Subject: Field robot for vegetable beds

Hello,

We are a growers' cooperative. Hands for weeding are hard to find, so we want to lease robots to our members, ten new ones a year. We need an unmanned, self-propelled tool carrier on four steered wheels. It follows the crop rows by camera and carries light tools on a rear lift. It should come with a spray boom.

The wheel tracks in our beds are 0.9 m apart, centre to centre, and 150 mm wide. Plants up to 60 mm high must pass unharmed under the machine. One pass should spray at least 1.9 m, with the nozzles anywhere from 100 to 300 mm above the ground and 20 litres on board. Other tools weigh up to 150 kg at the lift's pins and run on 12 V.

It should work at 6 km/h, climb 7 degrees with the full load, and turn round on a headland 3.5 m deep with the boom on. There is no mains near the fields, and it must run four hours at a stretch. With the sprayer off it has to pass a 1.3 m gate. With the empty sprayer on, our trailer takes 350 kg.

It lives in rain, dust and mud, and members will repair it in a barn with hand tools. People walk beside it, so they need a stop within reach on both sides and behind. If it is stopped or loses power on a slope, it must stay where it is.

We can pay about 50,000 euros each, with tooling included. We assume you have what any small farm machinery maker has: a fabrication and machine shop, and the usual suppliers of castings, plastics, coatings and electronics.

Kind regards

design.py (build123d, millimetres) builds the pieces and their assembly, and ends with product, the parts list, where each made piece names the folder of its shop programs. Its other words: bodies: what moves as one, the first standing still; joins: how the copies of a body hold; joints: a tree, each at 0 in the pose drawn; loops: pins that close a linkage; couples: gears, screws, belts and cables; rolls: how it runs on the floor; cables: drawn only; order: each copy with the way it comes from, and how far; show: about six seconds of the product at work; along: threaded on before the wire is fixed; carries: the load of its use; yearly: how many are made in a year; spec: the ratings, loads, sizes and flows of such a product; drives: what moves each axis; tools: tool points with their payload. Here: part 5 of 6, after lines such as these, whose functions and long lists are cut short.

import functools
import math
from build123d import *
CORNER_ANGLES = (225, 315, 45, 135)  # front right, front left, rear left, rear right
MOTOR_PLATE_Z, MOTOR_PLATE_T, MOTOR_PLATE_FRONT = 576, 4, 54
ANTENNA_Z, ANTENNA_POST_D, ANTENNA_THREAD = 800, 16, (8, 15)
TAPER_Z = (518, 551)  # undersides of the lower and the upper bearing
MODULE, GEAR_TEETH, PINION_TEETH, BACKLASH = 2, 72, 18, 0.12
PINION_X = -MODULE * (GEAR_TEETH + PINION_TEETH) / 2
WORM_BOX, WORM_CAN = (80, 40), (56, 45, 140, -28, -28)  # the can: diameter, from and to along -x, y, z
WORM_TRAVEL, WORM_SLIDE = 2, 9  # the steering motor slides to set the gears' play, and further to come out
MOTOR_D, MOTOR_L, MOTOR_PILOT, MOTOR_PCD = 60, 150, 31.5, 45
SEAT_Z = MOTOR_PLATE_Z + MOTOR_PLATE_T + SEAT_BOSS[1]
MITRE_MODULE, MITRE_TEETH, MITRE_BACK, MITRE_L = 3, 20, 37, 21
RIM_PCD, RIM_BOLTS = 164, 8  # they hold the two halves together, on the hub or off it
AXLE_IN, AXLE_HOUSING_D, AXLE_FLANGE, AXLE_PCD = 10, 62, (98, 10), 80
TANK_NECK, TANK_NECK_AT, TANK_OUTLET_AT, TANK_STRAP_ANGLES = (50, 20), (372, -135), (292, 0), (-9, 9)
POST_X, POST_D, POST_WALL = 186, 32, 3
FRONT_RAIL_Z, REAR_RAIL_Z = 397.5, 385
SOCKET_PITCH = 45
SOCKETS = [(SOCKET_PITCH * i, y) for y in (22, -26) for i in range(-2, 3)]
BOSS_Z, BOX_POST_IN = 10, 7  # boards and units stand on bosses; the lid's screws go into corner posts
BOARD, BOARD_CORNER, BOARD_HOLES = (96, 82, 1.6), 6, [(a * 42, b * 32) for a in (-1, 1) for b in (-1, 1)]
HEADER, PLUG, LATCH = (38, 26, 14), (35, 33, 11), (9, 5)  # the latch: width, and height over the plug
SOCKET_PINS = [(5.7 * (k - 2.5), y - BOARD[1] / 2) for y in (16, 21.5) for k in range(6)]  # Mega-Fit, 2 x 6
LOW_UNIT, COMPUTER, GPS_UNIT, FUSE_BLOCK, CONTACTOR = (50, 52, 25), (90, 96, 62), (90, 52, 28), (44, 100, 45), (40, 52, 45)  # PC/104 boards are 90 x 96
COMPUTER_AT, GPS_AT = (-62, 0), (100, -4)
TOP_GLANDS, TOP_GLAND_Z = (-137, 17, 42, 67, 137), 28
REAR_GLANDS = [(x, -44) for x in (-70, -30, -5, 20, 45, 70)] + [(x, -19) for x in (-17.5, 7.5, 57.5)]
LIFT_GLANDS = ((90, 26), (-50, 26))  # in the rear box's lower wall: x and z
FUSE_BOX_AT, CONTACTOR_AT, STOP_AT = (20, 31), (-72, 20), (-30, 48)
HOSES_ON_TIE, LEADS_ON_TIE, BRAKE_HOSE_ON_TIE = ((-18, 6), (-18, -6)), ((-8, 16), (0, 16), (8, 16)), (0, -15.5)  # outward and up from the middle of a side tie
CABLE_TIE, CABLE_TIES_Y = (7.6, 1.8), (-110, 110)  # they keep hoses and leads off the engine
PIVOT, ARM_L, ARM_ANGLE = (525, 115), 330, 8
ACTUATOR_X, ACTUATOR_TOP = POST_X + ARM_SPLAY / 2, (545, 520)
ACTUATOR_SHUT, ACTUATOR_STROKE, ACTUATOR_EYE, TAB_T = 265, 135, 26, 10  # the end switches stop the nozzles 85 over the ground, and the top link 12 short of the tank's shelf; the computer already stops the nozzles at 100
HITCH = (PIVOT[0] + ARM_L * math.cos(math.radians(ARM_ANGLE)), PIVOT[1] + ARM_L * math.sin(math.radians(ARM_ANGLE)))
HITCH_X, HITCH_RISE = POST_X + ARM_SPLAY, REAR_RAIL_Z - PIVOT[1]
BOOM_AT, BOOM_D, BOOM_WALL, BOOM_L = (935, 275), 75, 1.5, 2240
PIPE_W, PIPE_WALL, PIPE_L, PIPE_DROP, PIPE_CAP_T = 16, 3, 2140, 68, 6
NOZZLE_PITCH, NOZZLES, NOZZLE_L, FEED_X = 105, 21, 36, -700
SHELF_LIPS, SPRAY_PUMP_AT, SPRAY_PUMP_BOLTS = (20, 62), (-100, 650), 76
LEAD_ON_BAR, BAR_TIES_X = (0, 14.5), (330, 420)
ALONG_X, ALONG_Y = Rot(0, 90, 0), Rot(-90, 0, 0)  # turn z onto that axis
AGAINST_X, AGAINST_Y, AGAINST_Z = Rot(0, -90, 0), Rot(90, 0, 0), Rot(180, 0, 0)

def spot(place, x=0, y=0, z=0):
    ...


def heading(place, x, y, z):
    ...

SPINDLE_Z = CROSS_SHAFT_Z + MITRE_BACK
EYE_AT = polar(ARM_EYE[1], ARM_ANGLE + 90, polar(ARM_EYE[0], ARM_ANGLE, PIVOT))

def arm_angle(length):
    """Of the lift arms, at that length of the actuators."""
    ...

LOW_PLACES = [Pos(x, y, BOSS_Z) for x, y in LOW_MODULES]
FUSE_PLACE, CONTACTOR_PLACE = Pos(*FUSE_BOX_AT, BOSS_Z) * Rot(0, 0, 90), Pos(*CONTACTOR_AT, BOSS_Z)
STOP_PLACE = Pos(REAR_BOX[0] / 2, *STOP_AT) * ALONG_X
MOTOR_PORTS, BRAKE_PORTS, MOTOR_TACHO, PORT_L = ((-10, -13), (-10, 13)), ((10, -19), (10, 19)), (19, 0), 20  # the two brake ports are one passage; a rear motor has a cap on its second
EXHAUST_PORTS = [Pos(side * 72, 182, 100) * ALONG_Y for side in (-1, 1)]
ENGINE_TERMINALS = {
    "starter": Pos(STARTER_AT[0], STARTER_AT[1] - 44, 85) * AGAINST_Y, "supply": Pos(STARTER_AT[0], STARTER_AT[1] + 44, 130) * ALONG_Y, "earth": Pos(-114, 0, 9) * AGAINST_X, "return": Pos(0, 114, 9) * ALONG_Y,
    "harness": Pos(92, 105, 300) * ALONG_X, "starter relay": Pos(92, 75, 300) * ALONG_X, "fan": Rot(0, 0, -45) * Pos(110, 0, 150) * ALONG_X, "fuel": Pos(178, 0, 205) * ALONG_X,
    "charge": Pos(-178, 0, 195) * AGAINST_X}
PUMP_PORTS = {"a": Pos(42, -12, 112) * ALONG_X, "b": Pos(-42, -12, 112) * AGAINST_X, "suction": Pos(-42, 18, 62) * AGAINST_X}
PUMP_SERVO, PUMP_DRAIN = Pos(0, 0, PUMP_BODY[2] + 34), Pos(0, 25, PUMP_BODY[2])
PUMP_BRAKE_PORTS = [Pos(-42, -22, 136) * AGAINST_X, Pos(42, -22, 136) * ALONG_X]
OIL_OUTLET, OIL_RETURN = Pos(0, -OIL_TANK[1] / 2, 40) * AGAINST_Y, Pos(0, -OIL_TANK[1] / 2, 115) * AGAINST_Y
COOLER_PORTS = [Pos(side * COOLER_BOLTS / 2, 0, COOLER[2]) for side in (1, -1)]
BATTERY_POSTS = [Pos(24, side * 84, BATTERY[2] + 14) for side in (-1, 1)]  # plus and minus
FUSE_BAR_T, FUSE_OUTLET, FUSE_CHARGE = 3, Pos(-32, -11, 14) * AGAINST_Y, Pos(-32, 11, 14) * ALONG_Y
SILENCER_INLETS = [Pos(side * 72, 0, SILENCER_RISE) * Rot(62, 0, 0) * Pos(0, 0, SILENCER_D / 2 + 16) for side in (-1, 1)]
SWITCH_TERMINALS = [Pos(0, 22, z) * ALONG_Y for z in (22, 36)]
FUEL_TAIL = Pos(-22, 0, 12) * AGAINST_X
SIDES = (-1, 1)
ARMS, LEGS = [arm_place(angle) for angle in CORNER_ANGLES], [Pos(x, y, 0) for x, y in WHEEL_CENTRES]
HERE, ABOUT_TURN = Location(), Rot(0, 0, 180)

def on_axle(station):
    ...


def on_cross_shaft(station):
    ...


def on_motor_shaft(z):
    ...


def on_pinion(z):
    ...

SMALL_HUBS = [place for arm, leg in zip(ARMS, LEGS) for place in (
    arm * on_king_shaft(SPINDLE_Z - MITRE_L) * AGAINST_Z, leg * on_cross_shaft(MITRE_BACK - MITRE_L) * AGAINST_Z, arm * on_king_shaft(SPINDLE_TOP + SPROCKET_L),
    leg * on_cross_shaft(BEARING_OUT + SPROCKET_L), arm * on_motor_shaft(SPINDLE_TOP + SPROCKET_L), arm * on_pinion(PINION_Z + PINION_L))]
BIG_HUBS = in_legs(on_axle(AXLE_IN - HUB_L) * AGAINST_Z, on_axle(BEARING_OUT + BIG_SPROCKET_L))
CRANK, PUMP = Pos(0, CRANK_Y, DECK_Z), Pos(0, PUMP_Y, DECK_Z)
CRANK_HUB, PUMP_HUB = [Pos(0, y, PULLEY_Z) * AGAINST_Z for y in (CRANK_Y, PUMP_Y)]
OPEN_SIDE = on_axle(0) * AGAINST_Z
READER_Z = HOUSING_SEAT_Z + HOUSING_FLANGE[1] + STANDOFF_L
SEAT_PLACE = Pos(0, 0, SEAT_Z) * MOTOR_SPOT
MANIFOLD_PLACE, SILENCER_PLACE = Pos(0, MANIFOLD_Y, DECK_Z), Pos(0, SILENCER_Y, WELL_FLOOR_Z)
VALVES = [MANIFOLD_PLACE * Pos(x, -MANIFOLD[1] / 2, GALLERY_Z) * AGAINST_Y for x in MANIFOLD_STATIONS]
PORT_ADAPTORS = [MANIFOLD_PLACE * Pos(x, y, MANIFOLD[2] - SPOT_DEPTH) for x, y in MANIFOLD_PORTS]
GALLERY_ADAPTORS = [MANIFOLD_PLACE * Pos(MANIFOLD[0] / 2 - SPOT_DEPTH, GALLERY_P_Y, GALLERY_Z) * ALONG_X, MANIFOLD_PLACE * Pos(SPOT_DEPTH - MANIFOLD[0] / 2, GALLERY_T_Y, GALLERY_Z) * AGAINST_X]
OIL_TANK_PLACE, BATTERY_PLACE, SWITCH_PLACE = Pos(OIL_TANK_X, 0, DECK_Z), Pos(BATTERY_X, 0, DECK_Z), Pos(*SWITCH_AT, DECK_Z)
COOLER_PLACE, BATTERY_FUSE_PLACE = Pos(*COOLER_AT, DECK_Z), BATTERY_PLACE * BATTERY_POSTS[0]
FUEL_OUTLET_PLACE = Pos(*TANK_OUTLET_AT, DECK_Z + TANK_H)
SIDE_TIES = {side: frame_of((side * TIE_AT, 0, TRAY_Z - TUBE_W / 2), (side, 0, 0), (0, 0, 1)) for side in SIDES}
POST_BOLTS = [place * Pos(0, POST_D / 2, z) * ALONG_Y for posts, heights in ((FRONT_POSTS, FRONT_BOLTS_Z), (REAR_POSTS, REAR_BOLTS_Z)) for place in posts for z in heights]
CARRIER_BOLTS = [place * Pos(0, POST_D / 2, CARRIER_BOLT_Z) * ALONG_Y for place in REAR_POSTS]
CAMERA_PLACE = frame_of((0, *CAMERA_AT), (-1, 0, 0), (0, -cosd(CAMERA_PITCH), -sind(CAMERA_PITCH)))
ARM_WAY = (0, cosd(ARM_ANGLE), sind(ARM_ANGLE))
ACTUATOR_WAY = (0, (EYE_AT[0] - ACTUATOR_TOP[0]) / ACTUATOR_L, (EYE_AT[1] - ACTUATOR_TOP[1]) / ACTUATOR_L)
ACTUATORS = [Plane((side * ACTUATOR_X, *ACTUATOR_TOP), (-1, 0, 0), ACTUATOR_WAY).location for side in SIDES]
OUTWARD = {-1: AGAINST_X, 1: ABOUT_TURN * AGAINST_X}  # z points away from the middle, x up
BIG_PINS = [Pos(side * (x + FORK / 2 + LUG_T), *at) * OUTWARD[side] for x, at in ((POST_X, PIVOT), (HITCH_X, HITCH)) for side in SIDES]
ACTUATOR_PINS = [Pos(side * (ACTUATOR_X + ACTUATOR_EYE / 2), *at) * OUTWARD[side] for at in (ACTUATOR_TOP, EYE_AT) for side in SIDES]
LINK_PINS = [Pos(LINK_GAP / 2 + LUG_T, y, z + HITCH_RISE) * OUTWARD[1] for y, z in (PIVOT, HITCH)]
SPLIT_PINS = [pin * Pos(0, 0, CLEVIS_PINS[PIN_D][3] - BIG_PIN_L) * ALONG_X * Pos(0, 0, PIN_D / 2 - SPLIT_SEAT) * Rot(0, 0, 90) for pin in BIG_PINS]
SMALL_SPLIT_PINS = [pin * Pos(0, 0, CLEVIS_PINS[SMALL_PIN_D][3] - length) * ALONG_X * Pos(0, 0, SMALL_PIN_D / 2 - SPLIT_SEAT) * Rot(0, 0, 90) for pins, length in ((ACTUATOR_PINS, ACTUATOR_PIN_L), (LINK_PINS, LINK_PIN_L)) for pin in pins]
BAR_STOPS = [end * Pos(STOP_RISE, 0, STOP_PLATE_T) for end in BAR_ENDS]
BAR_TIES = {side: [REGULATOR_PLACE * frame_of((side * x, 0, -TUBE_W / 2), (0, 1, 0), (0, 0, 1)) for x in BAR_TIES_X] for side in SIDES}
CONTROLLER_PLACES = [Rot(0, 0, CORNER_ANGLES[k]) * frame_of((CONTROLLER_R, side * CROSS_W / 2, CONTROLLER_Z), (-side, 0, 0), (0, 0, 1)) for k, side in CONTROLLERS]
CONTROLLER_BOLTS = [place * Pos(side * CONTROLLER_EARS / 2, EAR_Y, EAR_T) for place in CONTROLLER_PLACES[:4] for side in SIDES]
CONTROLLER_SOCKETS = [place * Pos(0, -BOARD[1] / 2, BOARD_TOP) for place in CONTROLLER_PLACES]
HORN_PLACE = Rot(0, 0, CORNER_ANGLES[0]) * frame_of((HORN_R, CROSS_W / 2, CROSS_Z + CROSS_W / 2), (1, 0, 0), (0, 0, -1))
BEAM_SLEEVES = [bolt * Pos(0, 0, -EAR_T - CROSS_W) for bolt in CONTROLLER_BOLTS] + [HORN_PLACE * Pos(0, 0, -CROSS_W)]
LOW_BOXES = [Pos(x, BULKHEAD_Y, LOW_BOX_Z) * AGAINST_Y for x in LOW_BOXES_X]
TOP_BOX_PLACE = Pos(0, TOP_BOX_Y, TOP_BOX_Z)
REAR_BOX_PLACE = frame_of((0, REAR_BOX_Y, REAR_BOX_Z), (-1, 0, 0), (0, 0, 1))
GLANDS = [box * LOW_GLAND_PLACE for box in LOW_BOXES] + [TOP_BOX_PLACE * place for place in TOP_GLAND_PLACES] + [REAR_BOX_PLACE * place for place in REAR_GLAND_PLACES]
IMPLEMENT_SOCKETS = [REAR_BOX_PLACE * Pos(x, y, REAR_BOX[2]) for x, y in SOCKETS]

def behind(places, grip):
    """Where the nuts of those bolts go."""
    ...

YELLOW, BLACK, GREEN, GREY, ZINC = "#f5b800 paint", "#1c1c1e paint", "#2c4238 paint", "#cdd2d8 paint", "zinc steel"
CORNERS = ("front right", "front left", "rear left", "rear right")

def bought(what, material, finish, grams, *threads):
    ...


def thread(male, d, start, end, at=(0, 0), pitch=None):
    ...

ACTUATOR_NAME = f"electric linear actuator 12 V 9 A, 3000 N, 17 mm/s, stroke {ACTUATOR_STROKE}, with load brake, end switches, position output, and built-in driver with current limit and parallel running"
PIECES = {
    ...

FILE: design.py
    "Filler neck": bought("spin-weld filler neck, thread 50 x 3", "HDPE", "#ece6d8 plastic", 25, thread(True, TANK_NECK[0], TANK_NECK[1], TANK_NECK[1] - 14, pitch=3)),
    "Fuel cap": bought("vented fuel cap, thread 50 x 3", "PA6", "black plastic", 30, thread(False, TANK_NECK[0], -12, 0, pitch=3)),
    "Fuel outlet": bought("push-in fuel outlet in a barbed grommet, with dip tube and strainer", "rubber NBR", "black rubber", 20),

    "Mast plug": bought("square tube plug 30 x 30, wall 2", "LDPE", "black plastic", 6),
    "Case plug": bought("push-in rubber plug 9, with head, for a hole of 8.5", "rubber NBR", "black rubber", 0.5),
    "Cable tie": bought("cable tie 7.6 x 200, UV-resistant", "PA6", "black plastic", 3),
    "Bar tie": bought("cable tie 7.6 x 150, UV-resistant", "PA6", "black plastic", 2),
    "Post plug": bought("round tube plug 32, wall 3", "LDPE", "black plastic", 5),
    "Leg plug": bought("round tube plug 25, wall 2", "LDPE", "black plastic", 3),
    "Boom plug": bought("round tube plug 75, wall 1.5", "LDPE", "black plastic", 25),
    "Actuator": bought(ACTUATOR_NAME, "aluminium", BLACK, 1900),
    "Actuator rod": bought(ACTUATOR_NAME, "stainless steel", "chrome", 400),
    "Arm pin": bought("clevis pin ISO2341 B 16 x 55, 4 mm cross hole, zinc-plated", "steel", ZINC, 102),
    "Actuator pin": bought("clevis pin ISO2341 B 10 x 35, 3.2 mm cross hole, zinc-plated", "steel", ZINC, 29),
    "Link pin": bought("clevis pin ISO2341 B 10 x 30, 3.2 mm cross hole, zinc-plated", "steel", ZINC, 26),
    "Split pin": {**bought("opened split pin ISO1234 4 x 25, in 16 mm pin, zinc-plated steel", "mild steel", ZINC, 2.9), "set": True},
    "Small split pin": {**bought("opened split pin ISO1234 3.2 x 20, in 10 mm pin, zinc-plated steel", "mild steel", ZINC, 1.4), "set": True},
    "Nozzle": bought("spray nozzle with strainer, anti-drip check valve of 0.5 bar, and flat-fan tip that is aimed under its cap nut, taper thread M8x1, 0.2 L/min at 2 bar", "acetal (POM)", "black plastic", 10, thread(True, 8, 0, -5, pitch=1)),
    "Flush plug": bought("hexagon plug, taper thread M8x1", "stainless steel", "stainless steel", 7, thread(True, 8, 0, -PIPE_CAP_T, pitch=1)),
    "Feed valve": bought("solenoid valve 2/2 for spray liquid, 12 V 8 W, taper thread M8x1", "brass", "nickel", 190, thread(True, 8, 0, -5, pitch=1)),
    "Valve box": bought("valve and pump driver in a flanged box, two plug-in outputs of 12 V 5 A with current sense, CAN", "ABS", "white plastic", 120),
    "Spray tank": bought("sprayer tank 20 L with vented cap, strainer and outlet", "HDPE", "#f4f4f2 plastic", 1500),
    "Spray pump": bought("diaphragm pump 12 V 40 W, 5 L/min, with pressure switch at 4 bar and brass inserts in its foot", "PP", "black plastic", 700, *[thread(False, 5, 0, 9, (side * SPRAY_PUMP_BOLTS / 2, 0)) for side in SIDES]),
    "Regulator": bought("spray pressure regulator 0 to 4 bar with gauge", "PA6", "black plastic", 320),

    "Camera": bought("stereo row camera with processor, 12 V 8 W, CAN", "aluminium", "#eceef0 paint", 900),
    "Antenna": bought("combination antenna for satellites, radio control and modem, with M8 stud, 5 V", "ASA", "#f0c020 plastic", 300, thread(True, 8, 0, -12)),
    "Horn": bought("electric horn 12 V 2 A", "steel", BLACK, 150),
    "Controller socket": bought("Mega-Fit right-angle header, 12 poles, 23 A", "PA6", "black plastic", 14),
    "Controller plug": bought("Mega-Fit keyed and latching plug, 12 poles, 23 A", "PA6", "black plastic", 16),
    "Converter": bought("DC converter 9 to 18 V to 5 V, 30 W", "aluminium", "aluminium", 110),
    "Tilt sensor": bought("two-axis tilt sensor, 5 V, serial", "ABS", "black plastic", 60),
    "Radio receiver": bought("radio control receiver with stop output, 12 V, CAN", "ABS", "black plastic", 80),
    "Modem": bought("radio modem, 5 V, serial", "aluminium", "aluminium", 90),
    "Computer": bought("PC/104 computer with CAN, serial and Ethernet boards, 5 V 10 W", "FR4", "green board", 420),
    "Satellite receiver": bought("RTK satellite receiver, 5 V 2 W, serial", "aluminium", "aluminium", 150),
    "Fuse block": bought("fuse block 12 V 100 A, twelve blade fuses on two rails, with CAN junction", "PA6", "black plastic", 180),
    "Contactor": bought("contactor 12 V 100 A", "PA6", "black plastic", 200),
    "Stop button": bought("emergency stop button 22 mm, sealed to IP67 front and back, two normally closed contacts, 12 V 6 A", "PA6", "#d02818 plastic", 55, thread(True, 22, 0, -14, pitch=1)),
    "Stop button nut": bought("hex lock nut M22x1, 26 across flats, 2.5 high", "brass", "nickel", 4, thread(False, 22, 0, 2.5, pitch=1)),
    "Gland nut": bought("hex lock nut M16x1.5, 19 across flats, 2.8 high", "brass", "nickel", 2.6, thread(False, 16, 0, 2.8, pitch=1.5)),
    "Socket nut": bought("hex lock nut M20x1.5, 24 across flats, 3 high", "brass", "nickel", 4.7, thread(False, 20, 0, 3, pitch=1.5)),
    "Implement socket": bought("round keyed panel socket M20x1.5, 4 poles, 12 V 10 A, IP67 with or without its plug", "zinc", "#4a4c50 paint", 25, thread(True, 20, 0, -12, pitch=1.5)),
    "Implement plug": bought("round keyed cable plug, 4 poles, 12 V 10 A", "zinc", "nickel", 35),
}


def named(name, *numbers):
    return [f"{name}-{n}" for n in numbers or (1,)]


def first(name, count, start=1):
    return named(name, *range(start, start + count))


def share(name, k, count=1, *which):
    """The copies that fall to corner k, which has count of them; which picks among these, from 0."""
    return named(name, *[k * count + n + 1 for n in which or range(count)])


def one(name, k, count=1, which=0):
    return f"{name}-{k * count + which + 1}"


def joined(how, piece, *others):
    return [[other, piece, how] for group in others for other in ([group] if isinstance(group, str) else group)]


def small_hub(k, *which):
    return [copy for name in ("Small key", "Small end washer", "Small end screw") for copy in share(name, k, 6, *which)]


def corner_bodies(k):
    each = lambda count, *names: [copy for name in names for copy in share(name, k, count)]
    return {
        f"{CORNERS[k]} leg": each(1, "Gear head", "Spindle", "Sensor ring", "Spindle key", "Steering gear", "Spindle nut", "Bearing sleeve", "Leg plate", "Case rim", "Case gasket", "Case lid", "Axle housing", "Axle seal", "Tensioner", "Chain roller", "Tensioner bolt", "Tensioner nut", "Leg chain", "Shaft bearing outer ring", "Top bearing outer ring")
        + each(2, "Taper cone", "Cross bearing outer ring", "Axle bearing outer ring") + each(3, "Case plug") + each(4, "Spindle screw", "Head screw", "Axle housing screw") + each(6, "Case boss", "Case screw"),
        f"{CORNERS[k]} wheel": each(1, "Axle", "Hub", "Rim half", "Inner rim half", "Tyre", "Tyre valve", "Big sprocket") + each(RIM_BOLTS, "Rim screw", "Rim nut") + each(2, "Axle key", "Big end washer", "Big end screw", "Axle bearing inner ring") + each(4, "Wheel bolt", "Wheel nut"),
        f"{CORNERS[k]} cross shaft": each(1, "Cross shaft") + small_hub(k, 1, 3) + each(2, "Cross bearing inner ring") + [one("Mitre gear", k, 2, 1), one("Small sprocket", k, 3, 1)],
        f"{CORNERS[k]} king shaft": each(1, "King shaft", "Shaft bearing inner ring", "Top bearing inner ring") + small_hub(k, 0, 2) + [one("Mitre gear", k, 2), one("Small sprocket", k, 3)],
        f"{CORNERS[k]} motor shaft": each(1, "Wheel motor shaft") + small_hub(k, 4) + [one("Small sprocket", k, 3, 2)],
        f"{CORNERS[k]} pinion": each(1, "Steering motor shaft", "Steering pinion") + small_hub(k, 5),
    }


BODIES = {
    "frame": ["Deck top-1"],
    **{name: parts for k in range(4) for name, parts in corner_bodies(k).items()},
    "crankshaft": ["Crankshaft-1", "Crank key-1", "Engine pulley-1", "Big end washer-9", "Big end screw-9"],
    "pump shaft": ["Pump shaft-1", "Pump pulley-1", "Small key-25", "Small end washer-25", "Small end screw-25"],
    "boom": ["Boom-1", "Stay-1", "Nozzle pipe-1", "Feed valve-1", "Valve box-1", "Link pin-2", "Small split pin-6", *named("Arm pin", 3, 4), *named("Arm pin washer", 3, 4), *named("Split pin", 3, 4), *first("Hitch lug", 4), *first("Hanger", 6), *first("Nozzle", NOZZLES),
             *[copy for name in ("Boom plug", "Headstock", "Stay post", "Pipe cap", "Flush plug", "Valve box screw") for copy in first(name, 2)]],
    "top link": ["Top link-1"],
    **{f"{side} lift arm": [one("Lift arm", k), one("Arm tab", k), *share("Arm bush", k, 2)] for k, side in enumerate(("right", "left"))},
    **{f"{side} actuator": [one(name, k) for name in ("Actuator", "Actuator pin", "Actuator pin washer", "Small split pin")] for k, side in enumerate(("right", "left"))},
    **{f"{side} rod": [one("Actuator rod", k), *[one(name, k + 2) for name in ("Actuator pin", "Actuator pin washer", "Small split pin")]] for k, side in enumerate(("right", "left"))},
}


def corner_joins(k):
    return [
        *joined("weld", one("Column", k), one("Column foot", k), one("Column cap", k), one("Arm tray", k), one("Motor plate", k)),
        *joined("weld", one("Arm tray", k), one("Tray doubler", k), one("Motor plate", k), one("Guard hoop", k), one("Tie", k), one("Tie", (k - 1) % 4)),
        *joined("weld", one("Cross arm", k // 2) if k % 2 else "Cross beam-1", one("Hood boss", k), share("Beam sleeve", k, 2), share("Cross sleeve", k, 2)),
        *joined("weld", one("Motor plate", k), share("Seat boss", k, 4)),
        *joined("weld", one("Tie", k), share("Tube sleeve", k, 2)), *joined("weld", one("Brace", k), one("Tube sleeve", 8 + k)),
        *joined("weld", one("Leg plate", k), one("Case rim", k), share("Case boss", k, 6)),
        *joined("weld", one("Case rim", k), share("Case boss", k, 6)), *joined("press", one("Leg plate", k), share("Case plug", k, 3)),
        *joined("glue", one("Pod", k), one("Pod pad", k)), *joined("glue", one("Case lid", k), one("Case gasket", k)),  # the gasket is self-adhesive
        *joined("press", one("Steering housing", k), one("Spindle seal", k), share("Taper cup", k, 2)),
        *joined("press", one("Spindle", k), one("Shaft bearing outer ring", k)),
        *joined("press", one("Bearing sleeve", k), one("Cross bearing outer ring", k, 2)),
        *joined("press", one("Axle housing", k), one("Axle bearing outer ring", k, 2), one("Axle seal", k)),
        *joined("press", one("King shaft", k), one("Shaft bearing inner ring", k), one("Top bearing inner ring", k)),
        *joined("press", one("Cross shaft", k), share("Cross bearing inner ring", k, 2)),
        *joined("press", one("Axle", k), share("Axle bearing inner ring", k, 2)),
        *joined("press", one("Rim half", k), one("Tyre valve", k)),  # the inner tube's stem, which only passes through the rim
    ]


SKIRTS = [*first("Side skirt", 2), *first("Left scallop", 2), *first("Right scallop", 2), "Front skirt-1", "Rear skirt-1"]
JOINS = [
    *joined("weld", "Deck top-1", SKIRTS, "Silencer well-1", first("Bearer", 2), first("Battery stop", 2)),
    *[join for bearer in first("Bearer", 2) for join in joined("weld", bearer, "Front skirt-1", "Rear skirt-1", "Silencer well-1")],
    *joined("weld", "Side skirt-1", "Left scallop-1", "Right scallop-2"), *joined("weld", "Side skirt-2", "Left scallop-2", "Right scallop-1"),
    *joined("weld", "Rear skirt-1", "Left scallop-1", "Right scallop-1", "Silencer well-1"), *joined("weld", "Front skirt-1", "Left scallop-2", "Right scallop-2"),
    *joined("weld", "Cross beam-1", first("Cross arm", 2), "Antenna post-1", "Beam sleeve-9"),
    *[join for k in range(4) for join in corner_joins(k)],
    *[join for k in range(2) for join in (
        *joined("weld", one("Front post", k), "Rail-1", one("Brace", k), "Cradle-1", share("Post sleeve", k, 2)),
        *joined("weld", one("Mast leg", k), "Rail-1", "Apex plate-1"),
        *joined("weld", one("Rear post", k), "Rail-2", one("Brace", k + 2), one("Outrigger", k), share("Pivot lug", k, 2), "Guard rod-1", share("Post sleeve", k + 2, 2)),
        *joined("weld", one("Outrigger", k), one("Actuator lug", k)),
        *joined("weld", one("Lift arm", k), one("Arm tab", k)), *joined("press", one("Lift arm", k), share("Arm bush", k, 2)),
        *joined("weld", ("Right cheek-1", "Left cheek-1")[k], one("Carrier leg", k), "Tank shelf-1"),
        *joined("press", one("Front post", k), named("Post plug", k + 1, k + 5)), *joined("press", one("Rear post", k), one("Post plug", k + 2)), *joined("press", one("Carrier leg", k), one("Leg plug", k)),
        *joined("press", one("Implement socket", (4, 8)[k]), one("Implement plug", k)))],  # the plugs are held by their locking rings
    *joined("weld", "Top bar-1", first("Bar sleeve", 2), first("Tube sleeve", 2, 13), first("Stop plate", 2)), *joined("weld", "Mast-1", first("Mast sleeve", 2)),
    *joined("weld", "Apex plate-1", "Mast-1"), *joined("weld", "Cradle-1", "Bulkhead-1", "Box shelf-1"), *joined("weld", "Bulkhead-1", "Box shelf-1"),
    *joined("weld", "Rail-2", first("Upright", 2), first("Link lug", 2)),
    *joined("weld", "Boom-1", first("Hitch lug", 4), first("Headstock", 2), first("Hanger", 6), first("Stay post", 2), "Stay-1"),
    *joined("weld", "Stay-1", first("Stay post", 2)), *joined("weld", "Nozzle pipe-1", first("Hanger", 6), first("Pipe cap", 2)),
    *joined("press", "Boom-1", first("Boom plug", 2)), *joined("press", "Mast-1", "Mast plug-1"),
    *joined("press", "Fuel tank-1", "Fuel outlet-1"), *joined("weld", "Fuel tank-1", "Filler neck-1"),  # the neck is spin-welded
    # The straps are drawn tight by their buckles, not knotted
    *joined("tie", "Deck top-1", "Battery strap-1", first("Fuel tank strap", 2)), *joined("tie", "Battery-1", "Battery strap-1"), *joined("tie", "Fuel tank-1", first("Fuel tank strap", 2)),
    *joined("tie", "Spray tank-1", first("Spray tank strap", 2)), *joined("tie", "Tie-4", first("Cable tie", 2)), *joined("tie", "Tie-2", first("Cable tie", 2, 3)), *joined("tie", "Top bar-1", first("Bar tie", 4)),
    *[join for k in range(6) for join in (*joined("solder", one("Controller board", k), one("Controller socket", k)), *joined("press", one("Controller socket", k), one("Controller plug", k)))],  # the plugs latch
]

X, Y, Z = (1, 0, 0), (0, 1, 0), (0, 0, 1)


def hinge(name, on, moves, at, axis, **more):
    return {"name": name, "type": "hinge", "on": on, "moves": moves, "at": list(at), "axis": list(axis), **more}


def corner_joints(k):
    corner, leg = CORNERS[k], f"{CORNERS[k]} leg"
    return [
        hinge(f"{corner} steering", "frame", leg, spot(LEGS[k], z=TAPER_Z[1]), Z),
        hinge(f"{corner} wheel", leg, f"{corner} wheel", spot(LEGS[k] * on_axle(AXLE_IN)), X),
        hinge(f"{corner} cross shaft", leg, f"{corner} cross shaft", spot(LEGS[k] * on_cross_shaft(MITRE_BACK)), X),
        hinge(f"{corner} king shaft", leg, f"{corner} king shaft", spot(LEGS[k], z=SPINDLE_Z), Z),
        hinge(f"{corner} motor shaft", "frame", f"{corner} motor shaft", spot(ARMS[k] * on_motor_shaft(SEAT_Z)), Z),
        hinge(f"{corner} pinion", "frame", f"{corner} pinion", spot(ARMS[k] * on_pinion(MOTOR_PLATE_Z)), Z),
    ]


LIFT_RANGE = [round(arm_angle(length) - ARM_ANGLE, 1) for length in (ACTUATOR_SHUT + ACTUATOR_STROKE, ACTUATOR_SHUT)]  # from end switch to end switch
JOINTS = [
    *[joint for k in range(4) for joint in corner_joints(k)],
    hinge("engine", "frame", "crankshaft", spot(CRANK), Z),
    hinge("pump", "frame", "pump shaft", spot(PUMP), Z),
    hinge("lift", "frame", "right lift arm", (-POST_X, *PIVOT), X, range=LIFT_RANGE),
    hinge("left lift arm", "frame", "left lift arm", (POST_X, *PIVOT), X),
    hinge("hitch", "right lift arm", "boom", (-HITCH_X, *HITCH), X),
    hinge("top link", "frame", "top link", (0, PIVOT[0], REAR_RAIL_Z), X),
    *[joint for k, side in enumerate(("right", "left")) for joint in (
        hinge(f"{side} actuator", "frame", f"{side} actuator", spot(ACTUATORS[k]), X),
        {"name": f"{side} rod", "type": "slide", "on": f"{side} actuator", "moves": f"{side} rod", "at": spot(ACTUATORS[k], z=ACTUATOR_SHUT / 2), "axis": ACTUATOR_WAY})],
]
LOOPS = [
    {"between": ["left lift arm", "boom"], "at": (HITCH_X, *HITCH), "axis": X},
    {"between": ["top link", "boom"], "at": (0, HITCH[0], HITCH[1] + HITCH_RISE), "axis": X},
    *[{"between": [f"{side} rod", f"{side} lift arm"], "at": (SIDES[k] * ACTUATOR_X, *EYE_AT), "axis": X} for k, side in enumerate(("right", "left"))],
]
COUPLES = [
    *[couple for k, corner in enumerate(CORNERS) for couple in (
        {"follows": f"{corner} pinion", "drive": f"{corner} steering", "ratio": -GEAR_TEETH / PINION_TEETH, "between": [one("Steering pinion", k), one("Steering gear", k)]},
        {"follows": f"{corner} cross shaft", "drive": f"{corner} wheel", "between": [one("Small sprocket", k, 3, 1), one("Big sprocket", k)], "belt": one("Leg chain", k)},
        {"follows": f"{corner} king shaft", "drive": f"{corner} cross shaft", "ratio": 1, "between": share("Mitre gear", k, 2)},
        {"follows": f"{corner} motor shaft", "drive": f"{corner} king shaft", "between": share("Small sprocket", k, 3, 2, 0), "belt": one("Pod chain", k)})],  # it also turns once for each turn of the steering
    {"follows": "pump", "drive": "engine", "between": ["Pump pulley-1", "Engine pulley-1"], "belt": "Belt-1"},
]
DRIVES = [
    *[drive for k, corner in enumerate(CORNERS) for drive in (
        {"joint": f"{corner} steering", "by": [one("Steering motor", k), one("Steering motor shaft", k)], "rated": 55, "peak": 110, "speed": 45, "brake": True},
        {"joint": f"{corner} wheel", "by": [one("Wheel motor", k), one("Wheel motor shaft", k)], "rated": 100, "peak": 130, "speed": 540, "brake": True, "with": f"{corner} steering"})],
    {"joint": "lift", "by": ["Actuator-1", "Actuator rod-1"], "rated": 740, "peak": 1000, "speed": 6, "brake": True},  # both actuators drive it, and the ratings are their sum; only one is named
    {"joint": "engine", "by": ["Engine-1", "Crankshaft-1"], "rated": 33, "peak": 37, "speed": 21600},
]


# ---------------------------------------------------------------- order of assembly
def put(parts, way=None, travel=60):
    return {"put": [parts] if isinstance(parts, str) else parts, **({"from": list(way), "travel": travel} if way else {})}


def put_along(parts, place, way, travel=60):
    """way is given in that place's own axes."""
    return put(parts, heading(place, *way), travel)


def put_by(parts, place, *moves):
    return {**put(parts), "path": [list(heading(place, *move)) for move in moves]}


def screwed(name, places, travel, start=1):
    """Each from where its own z points."""
    return [put_along(f"{name}-{start + k}", place, Z, travel) for k, place in enumerate(places)]


def laid_on(parts, how):
    # A chain is closed with its connecting link, the belt is laid on with the pump slid in, and a strap is buckled
    return {**put(parts), "in_place": how}


def group(name, *steps):
    return {"group": name, "steps": list(steps)}


# Each weldment is coated before anything is screwed to it. Screws without a lock nut get medium thread-locker, which also seals those in the rear box's floor;
# those in plastics go in dry. Nozzles and feed valve get PTFE tape. Gears, chains and pins are greased.
DOWN_WAY, FRONT, RIGHT = (0, 0, -1), (0, -1, 0), (-1, 0, 0)


def rings(bearing, n):
    return [f"{bearing} outer ring-{n + 1}", f"{bearing} inner ring-{n + 1}"]


def keyed(hub, n, travel=40):
    """Key, hub, washer and screw on the nth small shaft end."""
    place = (SMALL_HUBS + [PUMP_HUB])[n]
    return [put_along(one("Small key", n), place, X, 12), put_along(hub, place, Z, travel), put_along(one("Small end washer", n), place, Z, 10), put_along(one("Small end screw", n), place, Z, 20)]


def leg_steps(k):
    corner = CORNERS[k]
    return [
        group(f"{corner} spindle", put(one("Spindle", k)), put(one("King shaft", k), DOWN_WAY, 170), put(rings("Shaft bearing", k), DOWN_WAY, 40), put(rings("Top bearing", k), Z, 40), *keyed(one("Mitre gear", k, 2), 6 * k)),
        group(f"{corner} sleeve", put(one("Bearing sleeve", k)), put(one("Cross shaft", k), X, 80), put(rings("Cross bearing", 2 * k), X, 40), put(rings("Cross bearing", 2 * k + 1), RIGHT, 40), *keyed(one("Mitre gear", k, 2, 1), 6 * k + 1)),
        group(f"{corner} axle", put(one("Axle housing", k)), put(one("Axle", k), X, 130), put(rings("Axle bearing", 2 * k), X, 60), put(rings("Axle bearing", 2 * k + 1), RIGHT, 60),
              put_by(one("Axle key", k, 2), HERE, (0, 0, 5), (40, 0, 0)), put(one("Axle key", k, 2, 1), Z, 15), put(one("Axle seal", k), X, 45)),
        group(f"{corner} case", put(one("Leg plate", k)), put(one("Case rim", k), RIGHT), put(share("Case boss", k, 6), RIGHT), put(share("Case plug", k, 3), X, 10)),
        group(f"{corner} lid", put(one("Case lid", k)), put(one("Case gasket", k), X, 20)),
        group(f"{corner} wheel", put(one("Tyre", k)), put(one("Rim half", k), X), put(one("Inner rim half", k), RIGHT), put_along(one("Tyre valve", k), OPEN_SIDE, FRONT, 12),
              put(share("Rim screw", k, RIM_BOLTS), X, 80), put(share("Rim nut", k, RIM_BOLTS), RIGHT, 80),
              put(one("Hub", k), X, 80), put(share("Wheel bolt", k, 4), RIGHT, 80), put(share("Wheel nut", k, 4), X)),
        group(f"{corner} leg", put(one("Gear head", k)), put(f"@{corner} spindle", Z), put(share("Spindle screw", k, 4), Z, 160), put(f"@{corner} sleeve", RIGHT, 80), put(f"@{corner} case", RIGHT), put(share("Head screw", k, 4), RIGHT, 80),
              put(f"@{corner} axle", X, 80), put(share("Axle housing screw", k, 4), RIGHT, 80), *keyed(one("Small sprocket", k, 3, 1), 6 * k + 3, 60), put(one("Big sprocket", k), RIGHT), laid_on(one("Leg chain", k), "wound"),
              put(one("Tensioner bolt", k), X), put(one("Chain roller", k), RIGHT), put(one("Tensioner", k), RIGHT), put(one("Tensioner nut", k), RIGHT), put(f"@{corner} wheel", X, 130),
              *[put_along(one(name, k, 2, n), BIG_HUBS[2 * k + n], Z) for n in range(2) for name in ("Big end washer", "Big end screw")], put(f"@{corner} lid", RIGHT, 20), put(share("Case screw", k, 6), RIGHT, 20)),
    ]


def corner_steps(k):
    corner, arm = CORNERS[k], ARMS[k]
    return [
        group(f"{corner} motor", put([one("Wheel motor", k), one("Wheel motor shaft", k)]), put(one("Motor seat", k), Z), put(share("Motor screw", k, 6, 3, 4, 5), Z)),
        put(f"@{corner} motor", Z, 200), put(share("Seat washer", k, 4), Z, 20), put(share("Seat bolt", k, 4), Z, 20),
        group(f"{corner} housing", put(one("Steering housing", k)), put([one("Taper cup", k, 2), one("Taper cone", k, 2)], DOWN_WAY), put(one("Spindle seal", k), DOWN_WAY, 20), put(share("Standoff", k, 2), Z)),
        put_by(f"@{corner} housing", arm, (0, 0, 17), (20, 0, 0), (0, 0, 100)), put(share("Housing screw", k, 6), DOWN_WAY, 30),
        put_by([one("Steering motor", k), one("Steering motor shaft", k)], arm, (0, 0, -3), (-WORM_SLIDE, 0, 0), (0, 0, -100)), put(share("Motor screw", k, 6, 0, 1, 2), Z),
        put(one("Hatch", k), DOWN_WAY, 100), put(share("Hatch screw", k, 4), DOWN_WAY, 15),
        *leg_steps(k), put(f"@{corner} leg", DOWN_WAY, 140),
        put([one("Taper cup", k, 2, 1), one("Taper cone", k, 2, 1)], Z, 100), put([one("Sensor ring", k), one("Sensor head", k)], Z, 80), put(share("Sensor screw", k, 2), Z, 20),
        *keyed(one("Steering pinion", k), 6 * k + 5), put(one("Spindle key", k), X, 12), put(one("Steering gear", k), Z, 70), put(one("Spindle nut", k), Z),
        *keyed(one("Small sprocket", k, 3), 6 * k + 2), *keyed(one("Small sprocket", k, 3, 2), 6 * k + 4), laid_on(one("Pod chain", k), "wound"),
        put_by(one("Chain cover", k), arm, (0, 0, 30), (6, 0, 0), (0, 0, 80)), put_along(share("Cover screw", k, 4, 0, 1), arm, FRONT, 15), put_along(share("Cover screw", k, 4, 2, 3), arm, Y, 15),
    ]


def controller_steps(k):
    place = CONTROLLER_PLACES[k]
    return [
        group(f"board {k + 1}", put(one("Controller board", k)), put_along(one("Controller socket", k), place, Z, 20)),
        group(f"controller {k + 1}", put(one("Controller box", k)), put_along(f"@board {k + 1}", place, Z), put_along(share("Board screw", k, 4), place, Z),
              put_along(one("Controller gasket", k), place, Z, 20), put_along(one("Controller lid", k), place, Z, 20), put_along(share("Lid screw", k, 4), place, Z, 30)),
        put_along(f"@controller {k + 1}", place, Z, 30), put_along(one("Controller plug", k), place, FRONT, 30),
    ]


def gland_steps(start, count):
    return [put_along(first("Gland", count, start + 1), GLANDS[start], Z, 20), put_along(first("Gland nut", count, start + 1), GLANDS[start], DOWN_WAY, 12)]


def pinned(name, split, n, m, pin, split_place):
    washer_step = [put_along(f"{name} washer-{n}", pin, DOWN_WAY, 12)] * (f"{name} washer" in PIECES)
    return [put_along(f"{name}-{n}", pin, Z), *washer_step, put_along(f"{split}-{m}", split_place, Z, 30)]


ORDER = [
    put("Deck top-1"), put("Silencer well-1", DOWN_WAY), *[put(skirt, way, 250) for skirt, way in zip(SKIRTS, (X, RIGHT, (1, 1, 0), (-1, -1, 0), (-1, 1, 0), (1, -1, 0), FRONT, Y))],
    put(first("Bearer", 2), DOWN_WAY, 180), put(first("Battery stop", 2), Z, 20),
    put(["Pump-1", "Pump shaft-1"], Z, 80), put(first("Pump bolt", 2), Z, 26), put(first("Pump nut", 2), DOWN_WAY, 20), *keyed("Pump pulley-1", 24),
    group("valve block", put("Manifold-1"), put(first("Wheel valve", 4), FRONT), put(first("Port adaptor", 8), Z, 20), *screwed("Gallery adaptor", GALLERY_ADAPTORS, 20)),
    put("@valve block", Z), put("Oil tank-1", Z), put("Oil cooler-1", Z, 30), put("Silencer-1", Z, 120), put(first("Deck bolt", 8), DOWN_WAY, 30),
    put("Battery-1", Z), laid_on("Battery strap-1", "tied"), put("Battery fuse-1", Z, 20), put("Terminal bolt-1", Z, 20), put(["Main switch-1", "Switch key-1"], Z), put(first("Switch screw", 2), Z, 20), put(first("Switch nut", 2), DOWN_WAY, 20),
    group("fuel tank", put("Fuel tank-1"), put("Filler neck-1", Z, 20), put("Fuel outlet-1", Z, 200), put("Fuel cap-1", Z, 20)), put("@fuel tank", Z), laid_on(first("Fuel tank strap", 2), "tied"),

    group("frame", put(first("Column foot", 4)), put(first("Column", 4), Z), put(first("Arm tray", 4), Z, 200), put(first("Tray doubler", 4), Z, 70), put(first("Motor plate", 4), Z, 130), put(first("Seat boss", 16), Z, 20), *[put_along(one("Tie", k), Rot(0, 0, angle + 45), X, 300) for k, angle in enumerate(CORNER_ANGLES)],
          *[put_along(one("Guard hoop", k), ARMS[k], X, 200) for k in range(4)], put(first("Column cap", 4), Z, 20), put(first("Tube sleeve", 8), Z, 30)),
    put("@frame", Z, 400), put(first("Foot bolt", 8), DOWN_WAY, 30),
    put(["Engine-1", "Crankshaft-1"], Z, 480), put(first("Engine bolt", 4), DOWN_WAY, 30),
    put("Crank key-1", X, 15), put("Engine pulley-1", DOWN_WAY), put("Big end washer-9", DOWN_WAY, 10), put("Big end screw-9", DOWN_WAY, 30), laid_on("Belt-1", "wound"),
    group("upper cross", put("Cross beam-1"), put(first("Cross arm", 2), Z, 40), put([*first("Hood boss", 4), "Antenna post-1"], Z, 20), put(first("Cross sleeve", 8), Z, 35), *screwed("Beam sleeve", BEAM_SLEEVES, 35)),
    put("@upper cross", Z, 20), put(first("Cap bolt", 8), Z, 45),
    *[step for k in range(4) for step in corner_steps(k)],
    *[step for k in range(6) for step in controller_steps(k)], put_along("Horn-1", HORN_PLACE, Z, 20),
    *screwed("Cross bolt", CONTROLLER_BOLTS + [HORN_PLACE], 55), *screwed("Cross nut", behind(CONTROLLER_BOLTS + [HORN_PLACE], 0), 25), put("Antenna-1", Z, 20), laid_on(first("Cable tie", 4), "tied"),
    *[step for k in range(4) for step in (
        group(f"{CORNERS[k]} pod", put(one("Pod", k)), put(one("Pod pad", k), Z, 20)), put(f"@{CORNERS[k]} pod", Z, 160),
        put_along(share("Pod screw", k, 4, 0, 1), ARMS[k], FRONT, 30), put_along(share("Pod screw", k, 4, 2, 3), ARMS[k], Y, 30))],

    *[group(f"low box {k + 1}", put(one("Low box", k)), *gland_steps(k, 1), put(units, FRONT), put(share("Unit screw", k, 4), FRONT), put(one("Low gasket", k), FRONT, 20), put(one("Low lid", k), FRONT, 20), put(share("Lid screw", 6 + k, 4), FRONT, 30))
      for k, units in enumerate((["Converter-1", "Tilt sensor-1"], ["Radio receiver-1", "Modem-1"]))],
    group("top box", put("Top box-1"), *gland_steps(2, len(TOP_GLANDS)), put(["Computer-1", "Satellite receiver-1"], Z, 90), put(share("Unit screw", 2, 4), Z, 90), put("Top gasket-1", Z, 20), put("Top lid-1", Z, 20), put(share("Lid screw", 8, 4) + named("Lid screw", 41, 42), Z, 30)),
    group("front frame", put("Rail-1"), put("Front post-1", RIGHT), put("Front post-2", X), put(first("Brace", 2), Y, 30), put(first("Mast leg", 2), Z, 20), put("Apex plate-1", Z, 20), put("Mast-1", Z, 20),
          put(first("Tube sleeve", 2, 9), Z, 30), put(first("Mast sleeve", 2), X, 35), *screwed("Post sleeve", POST_BOLTS[:4], 40),
          put("Cradle-1", FRONT), put("Bulkhead-1", DOWN_WAY, 160), put("Box shelf-1", Z), put(["Mast plug-1", *first("Post plug", 2, 5)], Z, 20), put(first("Post plug", 2), DOWN_WAY, 20),
          put_by("@top box", HERE, (0, 0, 25), (0, -160, 0)), put(share("Box screw", 2, 4), DOWN_WAY, 30), put(["@low box 1"], FRONT, 100), put(["@low box 2"], FRONT, 100), put(first("Box screw", 8), Y, 30)),
    put("@front frame", FRONT, 250), *screwed("Post bolt", POST_BOLTS[:4], 55), *screwed("Post nut", behind(POST_BOLTS[:4], 0), 25),
    put("Camera cheek-1", RIGHT, 20), put("Camera cheek-2", X, 20), put_along("Camera-1", CAMERA_PLACE, Z), put(first("Camera bolt", 4), X, 50), put(first("Camera nut", 4), RIGHT, 20),

    group("rear frame", put("Rail-2"), put("Link lug-1", RIGHT, 200), put("Link lug-2", X, 200), put("Guard rod-1", Y), put("Rear post-1", RIGHT), put("Rear post-2", X), put(named("Brace", 3, 4), FRONT, 30),
          put("Outrigger-1", RIGHT, 30), put("Outrigger-2", X, 30), put("Actuator lug-1", RIGHT, 30), put("Actuator lug-2", X, 30), put(first("Pivot lug", 4), DOWN_WAY), put(first("Upright", 2), Y, 20),
          put(first("Tube sleeve", 2, 11), Z, 30), *screwed("Post sleeve", POST_BOLTS[4:], 40, 5), put(first("Post plug", 2, 3), DOWN_WAY, 20)),
    put("@rear frame", Y, 250), *screwed("Post bolt", POST_BOLTS[4:], 55, 5), *screwed("Post nut", behind(POST_BOLTS[4:], 0), 25, 5), put(first("Brace bolt", 4), Z, 65),
    *[put_by(one("Brace nut", k), HERE, (0, 0, -60), (420 * SIDES[k % 2], 0, 0)) for k in range(4)],
    put("Rear box-1", Y, 20), put(first("Rear box screw", 4), Y, 100), *gland_steps(2 + len(TOP_GLANDS), len(REAR_GLANDS)), *gland_steps(len(GLANDS) - len(LIFT_GLANDS), len(LIFT_GLANDS)),
    put(["Fuse block-1", "Contactor-1"], Y, 90), put(share("Unit screw", 3, 4), Y, 90),
    put("Stop button-1", RIGHT), put("Stop button nut-1", X, 45), put("Rear gasket-1", Y, 20),
    group("rear lid", put("Rear lid-1"), put(first("Implement socket", len(SOCKETS)), Y, 20), put(first("Socket nut", len(SOCKETS)), FRONT, 20)), put("@rear lid", Y, 30), put(share("Lid screw", 9, 4) + named("Lid screw", 43, 44), Y, 30),

    *[step for k, side in enumerate(("right", "left")) for step in (
        group(f"{side} lift arm", put(one("Lift arm", k)), put(one("Arm tab", k), (0, -ARM_WAY[2], ARM_WAY[1])), put(share("Arm bush", k, 2), (SIDES[k], 0, 0), 40)),
        put(f"@{side} lift arm", ARM_WAY), *pinned("Arm pin", "Split pin", k + 1, k + 1, BIG_PINS[k], SPLIT_PINS[k]),
        put_along([one("Actuator", k), one("Actuator rod", k)], ACTUATORS[k], Y, 110),
        *[step for n in (k, k + 2) for step in pinned("Actuator pin", "Small split pin", n + 1, n + 1, ACTUATOR_PINS[n], SMALL_SPLIT_PINS[n])])],
    put("Top link-1", ARM_WAY), *pinned("Link pin", "Small split pin", 1, 5, LINK_PINS[0], SMALL_SPLIT_PINS[4]),
    group("boom", put("Boom-1"), *[put(copy, (side, 0, 0), BOOM_L / 2 + 20) for k, side in enumerate(SIDES) for copy in (
        one("Headstock", k), one("Hanger", 2 + k), *share("Hitch lug", k, 2)[::side], *share("Hanger", k, 3)[::side][1:])],
          put("Nozzle pipe-1", X, PIPE_L), put("Pipe cap-1", RIGHT, 20), put("Pipe cap-2", X, 20), put(first("Stay post", 2), Z, 20), put("Stay-1", Z, 20), put("Boom plug-1", RIGHT, 30), put("Boom plug-2", X, 30),
          put("Flush plug-1", RIGHT, 20), put("Flush plug-2", X, 20), put([*first("Nozzle", NOZZLES), "Feed valve-1"], DOWN_WAY, 20), put("Valve box-1", FRONT, 20), put(first("Valve box screw", 2), FRONT, 20)),
    put("@boom", Y, 80), *[step for n in (2, 3) for step in pinned("Arm pin", "Split pin", n + 1, n + 1, BIG_PINS[n], SPLIT_PINS[n])], *pinned("Link pin", "Small split pin", 2, 6, LINK_PINS[1], SMALL_SPLIT_PINS[5]),

    put("Hood-1", Z, 320), put(first("Hood washer", 4), Z), put(first("Hood screw", 4), Z),
    group("carrier", put("Tank shelf-1"), put("Right cheek-1", RIGHT), put("Left cheek-1", X), put(first("Carrier leg", 2), DOWN_WAY, 180), put(first("Leg plug", 2), Z, 20),
          put("Spray pump-1", DOWN_WAY, 80), put(first("Spray pump screw", 2), Y, 20)),
    put("@carrier", Z, 80), *screwed("Carrier bolt", CARRIER_BOLTS, 50), *screwed("Carrier nut", behind(CARRIER_BOLTS, 0), 20),
    group("top bar", put("Top bar-1"), put([*first("Bar sleeve", 2), *first("Tube sleeve", 2, 13)], Z, 30), put("Stop plate-1", RIGHT, 20), put("Stop plate-2", X, 20),
          *screwed("Stop button", BAR_STOPS, 50, 2), *screwed("Stop button nut", behind(BAR_STOPS, 0), 45, 2), put("Regulator-1", Z, 20), put(first("Regulator bolt", 2), Z, 50), put(first("Regulator nut", 2), DOWN_WAY, 20)),
    put("@top bar", Z, 30), put(first("Bar bolt", 2), Z, 50), put(first("Bar nut", 2), DOWN_WAY, 14), laid_on(first("Bar tie", 4), "tied"),
    put("Spray tank-1", Y, 260), laid_on(first("Spray tank strap", 2), "tied"), put(first("Implement plug", 2), Y, 20),
]


# ---------------------------------------------------------------- cables and hoses
WHITE_LEAD, BLACK_LEAD, RED_LEAD, GREY_LEAD, HOSE = "#eeeeea rubber", "black rubber", "#b82418 rubber", "#8c9094 rubber", "#202022 rubber"
PLUG_WAYS = {"supply": -12.5, "motor": -4.5, "valve": 2, "angle": 7.5, "speed": 12.5}  # across a controller's plug
IMPLEMENT_CORES = ((-3, RED_LEAD), (0, GREY_LEAD), (3, BLACK_LEAD))  # side by side behind the implement sockets: plus, the CAN pair, minus


def out_of(place, z=0, body="frame"):
    return [[body, spot(place, z=z), heading(place, 0, 0, 1)]]


def into(place, z=0, body="frame"):
    return [[body, spot(place, z=z), heading(place, 0, 0, -1)]]


def gland_in(n, at=(0, 0)):
    return into(GLANDS[n] * Pos(*at), 25) + into(GLANDS[n] * Pos(*at), -8)


def gland_out(n, at=(0, 0)):
    return out_of(GLANDS[n] * Pos(*at), -8) + out_of(GLANDS[n] * Pos(*at), 25)


def along_tie(side, at, way=1):
    """Through the cable ties of a side tie, toward the rear, or with way = -1 toward the front."""
    return [["frame", spot(Pos(0, y, 0) * SIDE_TIES[side], *at), (0, way, 0)] for y in CABLE_TIES_Y[::way]]


def along_bar(side):
    return [["frame", spot(tie, *LEAD_ON_BAR), (side, 0, 0)] for tie in BAR_TIES[side]]


def plug(k, way):
    """From the board's pad, through the header's pin and the plug's contact."""
    socket = CONTROLLER_SOCKETS[k] * Pos(PLUG_WAYS[way], 0, 0)
    pad = spot(socket, y=SOCKET_PINS[-1][1] + BOARD[1] / 2)
    return [["frame", pad]] + [point for y in (-4, 10 - PLUG[1]) for point in out_of(socket * Pos(0, y, HEADER[2] / 2) * AGAINST_Y)]


def lead(d, finish, *way):
    """Along terminals, glands and plain points of the frame."""
    return {"d": d, "finish": finish, "through": [point for part in way for point in (part if isinstance(part, list) else [["frame", part]])]}


def at_fuses(x, z, way=into):
    return way(REAR_BOX_PLACE * Pos(x, FUSE_BOX_AT[1] - FUSE_BLOCK[0] / 2, z) * AGAINST_Y)


def at_computer(side, y, board):
    return into(TOP_BOX_PLACE * Pos(COMPUTER_AT[0] + side * COMPUTER[1] / 2, y, BOSS_Z + 8.8 + 15.24 * board) * OUTWARD[side])


def on_low_unit(k, n, y):
    return LOW_BOXES[k] * LOW_PLACES[n] * Pos(0, y, LOW_UNIT[2])


def at_steering_motor(k):
    return into(ARMS[k] * Pos(PINION_X - WORM_CAN[2], WORM_CAN[3] - 5, MOTOR_PLATE_Z + WORM_CAN[4]) * AGAINST_X)


def at_sensor(k):
    return into(ARMS[k] * Pos(50, 0, READER_Z) * AGAINST_Z)


def under_motor(k, at, way=into):
    return way(ARMS[k] * SEAT_PLACE * Pos(*at, -MOTOR_L) * AGAINST_Z, PORT_L)


def at_aerial(x, y):
    return out_of(Pos(x, y - 32, ANTENNA_Z) * AGAINST_Z, 12)


def at_radio(n, x):
    return into(LOW_BOXES[1] * LOW_PLACES[n] * Pos(x, LOW_UNIT[1] / 2, 18) * ALONG_Y)


def at_rear_stop(z):
    return out_of(REAR_BOX_PLACE * STOP_PLACE * Pos(0, 10.5, z) * ALONG_Y)


def at_valve(n):
    return into(VALVES[n] * Pos(0, 16.5, 32) * ALONG_Y)


def engine(terminal):
    return CRANK * ENGINE_TERMINALS[terminal]


def at_actuator(k, x):
    return into(ACTUATORS[k] * Pos(x, 56, 24) * AGAINST_Z, body=("right actuator", "left actuator")[k])


def in_arm(k, *points):
    return [["frame", spot(ARMS[k], *point)] for point in points]


def on_boom(*points):
    return [["boom", point] for point in points]


# Supply rails; a white or grey lead holds both poles, except behind the implement sockets
#   battery, 12 V: the starter battery behind its 125 A fuse; through the main switch to the starter and on to the rear box, and back through the engine's block (16 mm2)
#   the engine's 30 A charging coil feeds the battery's side of the main switch, so the key stops a running robot and the coil never loses its battery
#   drives, 12 V 100 A: behind the contactor; a 25 A fuse and a 2.5 mm2 lead with the CAN pair for each controller, a 15 A fuse and a 1.5 mm2 lead for each actuator
#   computer, 12 V 5 A: fused ahead of the contactor, for camera and radio receiver; the converter makes 5 V 6 A from it for computer, satellite receiver, modem and tilt sensor
#   implement, 12 V 10 A with CAN: fused behind the contactor, and looped through nine sockets in a red and a black core of 1.5 mm2, beside the grey CAN pair; the boom's valve box takes one, and switches the feed valve and the spray pump, which it stops when the pump runs dry
#   on each controller: 5 V 0.3 A for its CAN transceiver and sensors, 3.3 V 0.1 A for its processor
#   the CAN bus is terminated with 120 ohm in the computer and in the fuse block
# What drives or reads what
#   controllers 1 to 4: steering motor (7 A, 18 A stalled, held to 7 A after a second) on the H-bridge, wheel valve (1.5 A) on the switched output, angle and speed sensor on the two inputs
#   controller 5: the pump's servo on the H-bridge, horn on the switched output, the engine's speed on an input; its leads also take the drives' rail to the pump's brake valve, and to the engine's run relay, which feeds ignition, fuel valve and the cooler's fan
#   controller 6: the actuators' up and down signals on the H-bridge, their position outputs on the two inputs, the engine's starter relay on the switched output; the actuators' own drivers are linked in its plug, keep step, and stop together
#   stop: the button on the rear box, the two on the top bar (through the tenth socket, which has no shorting plug, so that the robot can't drive without them) and the radio receiver's stop output lie in series with the contactor's coil;
#     when it drops, the engine stops, the swashplate springs to neutral, the brake valve vents, and the four spring brakes hold the wheels both ways
#   the antenna has a lead each to the satellite receiver, the radio receiver and the modem
# Oil: a closed circuit from the pump to the manifold's two galleries. Each motor has its first port on a valve and its second on the other gallery, so all four roll the same way
#   the valves stand open, so the motors float on the galleries while the legs steer, and the pump feeds the oil that this asks; a controller pulses its valve shut when its wheel spins
#   the flushing valve lets the charge pump's oil out of the circuit, through the pump's case and the cooler to the tank; the charge pressure also releases the brakes
CABLES = [
    lead(9, RED_LEAD, out_of(BATTERY_FUSE_PLACE * FUSE_OUTLET), (-288, -188, 421), (-172, -234, 370), (-68, -293, 347), (75, -330, 334), into(SWITCH_PLACE * SWITCH_TERMINALS[1])),
    lead(9, RED_LEAD, out_of(SWITCH_PLACE * SWITCH_TERMINALS[0]), (127, -358, 286), (70, -320, 285), (-15, -295, 298), (-64, -264, 314), (-94, -228, 332), (-111, -187, 351), into(engine("starter"))),
    lead(9, BLACK_LEAD, out_of(BATTERY_PLACE * BATTERY_POSTS[1]), (-341, 47, 498), (-318, -16, 474), (-228, -24, 449), (-188, -23, 422), (-168, -24, 357), (-148, -28, 303), into(engine("earth"))),
    lead(8, RED_LEAD, out_of(engine("supply")), (-174, 56, 467), (-135, 179, 502), (-42, 294, 519), gland_in(7), into(REAR_BOX_PLACE * CONTACTOR_PLACE * Pos(0, -CONTACTOR[1] / 2, 40) * AGAINST_Y)),
    lead(8, BLACK_LEAD, out_of(engine("return")), (3, 220, 354), (15, 336, 460), gland_in(8), at_fuses(-26, 51)),
    lead(6, RED_LEAD, out_of(engine("charge")), (-320, -32, 474), into(BATTERY_FUSE_PLACE * FUSE_CHARGE)),
    *[lead(d, RED_LEAD, out_of(REAR_BOX_PLACE * CONTACTOR_PLACE * Pos(CONTACTOR[0] / 2, 14, z) * ALONG_X), into(REAR_BOX_PLACE * FUSE_PLACE * Pos(CONTACTOR_AT[1] + 14 - FUSE_BOX_AT[1], FUSE_BLOCK[1] / 2, z) * ALONG_Y)) for d, z in ((8, 22), (4, 36))],
    lead(4, GREY_LEAD, at_rear_stop(-36), into(REAR_BOX_PLACE * FUSE_PLACE * Pos(-12, -FUSE_BLOCK[1] / 2, 20) * AGAINST_Y)),
    lead(4, GREY_LEAD, at_rear_stop(-22), out_of(IMPLEMENT_SOCKETS[4] * Pos(6, 0), -12)),
    lead(4, GREY_LEAD, into(IMPLEMENT_SOCKETS[4] * Pos(0, 6), -12), (-77, 558, 609), (-10, 564, 625), (56, 570, 617), into(REAR_BOX_PLACE * CONTACTOR_PLACE * Pos(0, 16), CONTACTOR[2])),
    *[lead(2.5, core, into(IMPLEMENT_SOCKETS[n] * Pos(6, at), -12), spot(IMPLEMENT_SOCKETS[n], SOCKET_PITCH / 2, at, -27), out_of(IMPLEMENT_SOCKETS[n + 1] * Pos(-6, at), -12)) for n in (0, 1, 2, 5, 6, 7, 8) for at, core in IMPLEMENT_CORES],
    *[lead(2.5, core, into(IMPLEMENT_SOCKETS[0] * Pos(at, -6), -12), spot(IMPLEMENT_SOCKETS[0], at, -24, -27), out_of(IMPLEMENT_SOCKETS[5] * Pos(at, 6), -12)) for at, core in IMPLEMENT_CORES],
    *[lead(2.5, core, into(IMPLEMENT_SOCKETS[8] * Pos(at, 6), -12), at_fuses(33 + at, 51)) for at, core in IMPLEMENT_CORES],

    lead(16, HOSE, out_of(PUMP * PUMP_PORTS["a"], PORT_L), (146, -281, 375), (164, -338, 325), into(GALLERY_ADAPTORS[0], PORT_L)),
    lead(16, HOSE, out_of(PUMP * PUMP_PORTS["b"], PORT_L), (-140, -268, 392), (-181, -299, 360), (-164, -336, 313), into(GALLERY_ADAPTORS[1], PORT_L)),
    lead(16, HOSE, out_of(OIL_TANK_PLACE * OIL_OUTLET, PORT_L), (-238, -198, 336), (-207, -234, 372), (-156, -245, 379), into(PUMP * PUMP_PORTS["suction"], PORT_L)),
    lead(11, HOSE, out_of(PUMP * PUMP_DRAIN, PORT_L), (94, -217, 537), into(COOLER_PLACE * COOLER_PORTS[0], PORT_L)),
    lead(11, HOSE, out_of(COOLER_PLACE * COOLER_PORTS[1], PORT_L), (15, -253, 533), (-126, -245, 473), into(OIL_TANK_PLACE * OIL_RETURN, PORT_L)),
    lead(11, HOSE, out_of(PORT_ADAPTORS[0], PORT_L), (-106, -395, 402), (-245, -368, 354), under_motor(0, MOTOR_PORTS[0])),
    lead(11, HOSE, out_of(PORT_ADAPTORS[1], PORT_L), (-98, -336, 400), (-223, -327, 370), under_motor(0, MOTOR_PORTS[1])),
    lead(11, HOSE, out_of(PORT_ADAPTORS[6], PORT_L), (112, -372, 405), (268, -310, 370), under_motor(1, MOTOR_PORTS[0])),
    lead(11, HOSE, out_of(PORT_ADAPTORS[7], PORT_L), (116, -334, 406), (285, -290, 369), under_motor(1, MOTOR_PORTS[1])),
    lead(11, HOSE, out_of(PORT_ADAPTORS[2], PORT_L), (-109, -324, 453), (-209, -234, 482), along_tie(-1, HOSES_ON_TIE[0]), (-288, 153, 483), (-290, 201, 367), under_motor(3, MOTOR_PORTS[0])),
    lead(11, HOSE, out_of(PORT_ADAPTORS[3], PORT_L), (-90, -300, 442), (-224, -190, 485), along_tie(-1, HOSES_ON_TIE[1]), (-294, 145, 476), (-308, 199, 366), under_motor(3, MOTOR_PORTS[1])),
    lead(11, HOSE, out_of(PORT_ADAPTORS[4], PORT_L), (93, -327, 458), (203, -234, 489), (255, -185, 497), along_tie(1, HOSES_ON_TIE[0]), (283, 191, 485), (314, 229, 391), (310, 287, 375), under_motor(2, MOTOR_PORTS[0])),
    lead(11, HOSE, out_of(PORT_ADAPTORS[5], PORT_L), (81, -320, 432), (192, -245, 463), (259, -185, 482), along_tie(1, HOSES_ON_TIE[1]), (291, 161, 487), (302, 209, 462), (302, 262, 393), (286, 312, 382), under_motor(2, MOTOR_PORTS[1])),
    lead(6, HOSE, out_of(PUMP * PUMP_BRAKE_PORTS[0], PORT_L), (-184, -326, 388), (-253, -353, 389), under_motor(0, BRAKE_PORTS[1])),
    lead(6, HOSE, out_of(PUMP * PUMP_BRAKE_PORTS[1], PORT_L), (189, -294, 391), (288, -306, 387), under_motor(1, BRAKE_PORTS[0])),
    lead(6, HOSE, under_motor(0, BRAKE_PORTS[0], out_of), (-309, -281, 389), (-311, -186, 449), along_tie(-1, BRAKE_HOSE_ON_TIE), (-325, 179, 444), (-349, 242, 394), under_motor(3, BRAKE_PORTS[1])),
    lead(6, HOSE, under_motor(1, BRAKE_PORTS[1], out_of), (379, -224, 366), (329, -214, 456), along_tie(1, BRAKE_HOSE_ON_TIE), (350, 226, 456), (310, 273, 392), under_motor(2, BRAKE_PORTS[0])),
    lead(8, BLACK_LEAD, out_of(FUEL_OUTLET_PLACE * FUEL_TAIL), into(engine("fuel"))),
    *[lead(30, "stainless steel", out_of(CRANK * port), into(SILENCER_PLACE * inlet)) for port, inlet in zip(EXHAUST_PORTS, SILENCER_INLETS)],  # the silencer's rigid exhaust pipes

    lead(7, WHITE_LEAD, plug(0, "supply"), (-192, -184, 536), (-262, -155, 524), along_tie(-1, LEADS_ON_TIE[1]), (-255, 162, 520), (-158, 218, 507), (-112, 325, 540), gland_in(12), at_fuses(67, 51)),
    lead(7, WHITE_LEAD, plug(1, "supply"), (226, -158, 538), (277, -145, 520), along_tie(1, LEADS_ON_TIE[0]), (246, 156, 514), (143, 203, 507), (29, 313, 534), gland_in(10), at_fuses(20, 51)),
    lead(7, WHITE_LEAD, plug(2, "supply"), (133, 244, 525), (65, 343, 532), gland_in(13), at_fuses(REAR_GLANDS[6][0], 42)),
    lead(7, WHITE_LEAD, plug(3, "supply"), (-175, 207, 532), (-102, 335, 550), gland_in(15), at_fuses(REAR_GLANDS[8][0], 42)),
    lead(7, WHITE_LEAD, plug(4, "supply"), (173, -188, 520), (259, -162, 528), along_tie(1, LEADS_ON_TIE[1]), (263, 169, 521), (131, 242, 497), (38, 340, 534), gland_in(9), at_fuses(-5, 51)),
    lead(7, WHITE_LEAD, plug(5, "supply"), (155, 184, 520), (62, 314, 535), gland_in(14), at_fuses(REAR_GLANDS[7][0], 42)),
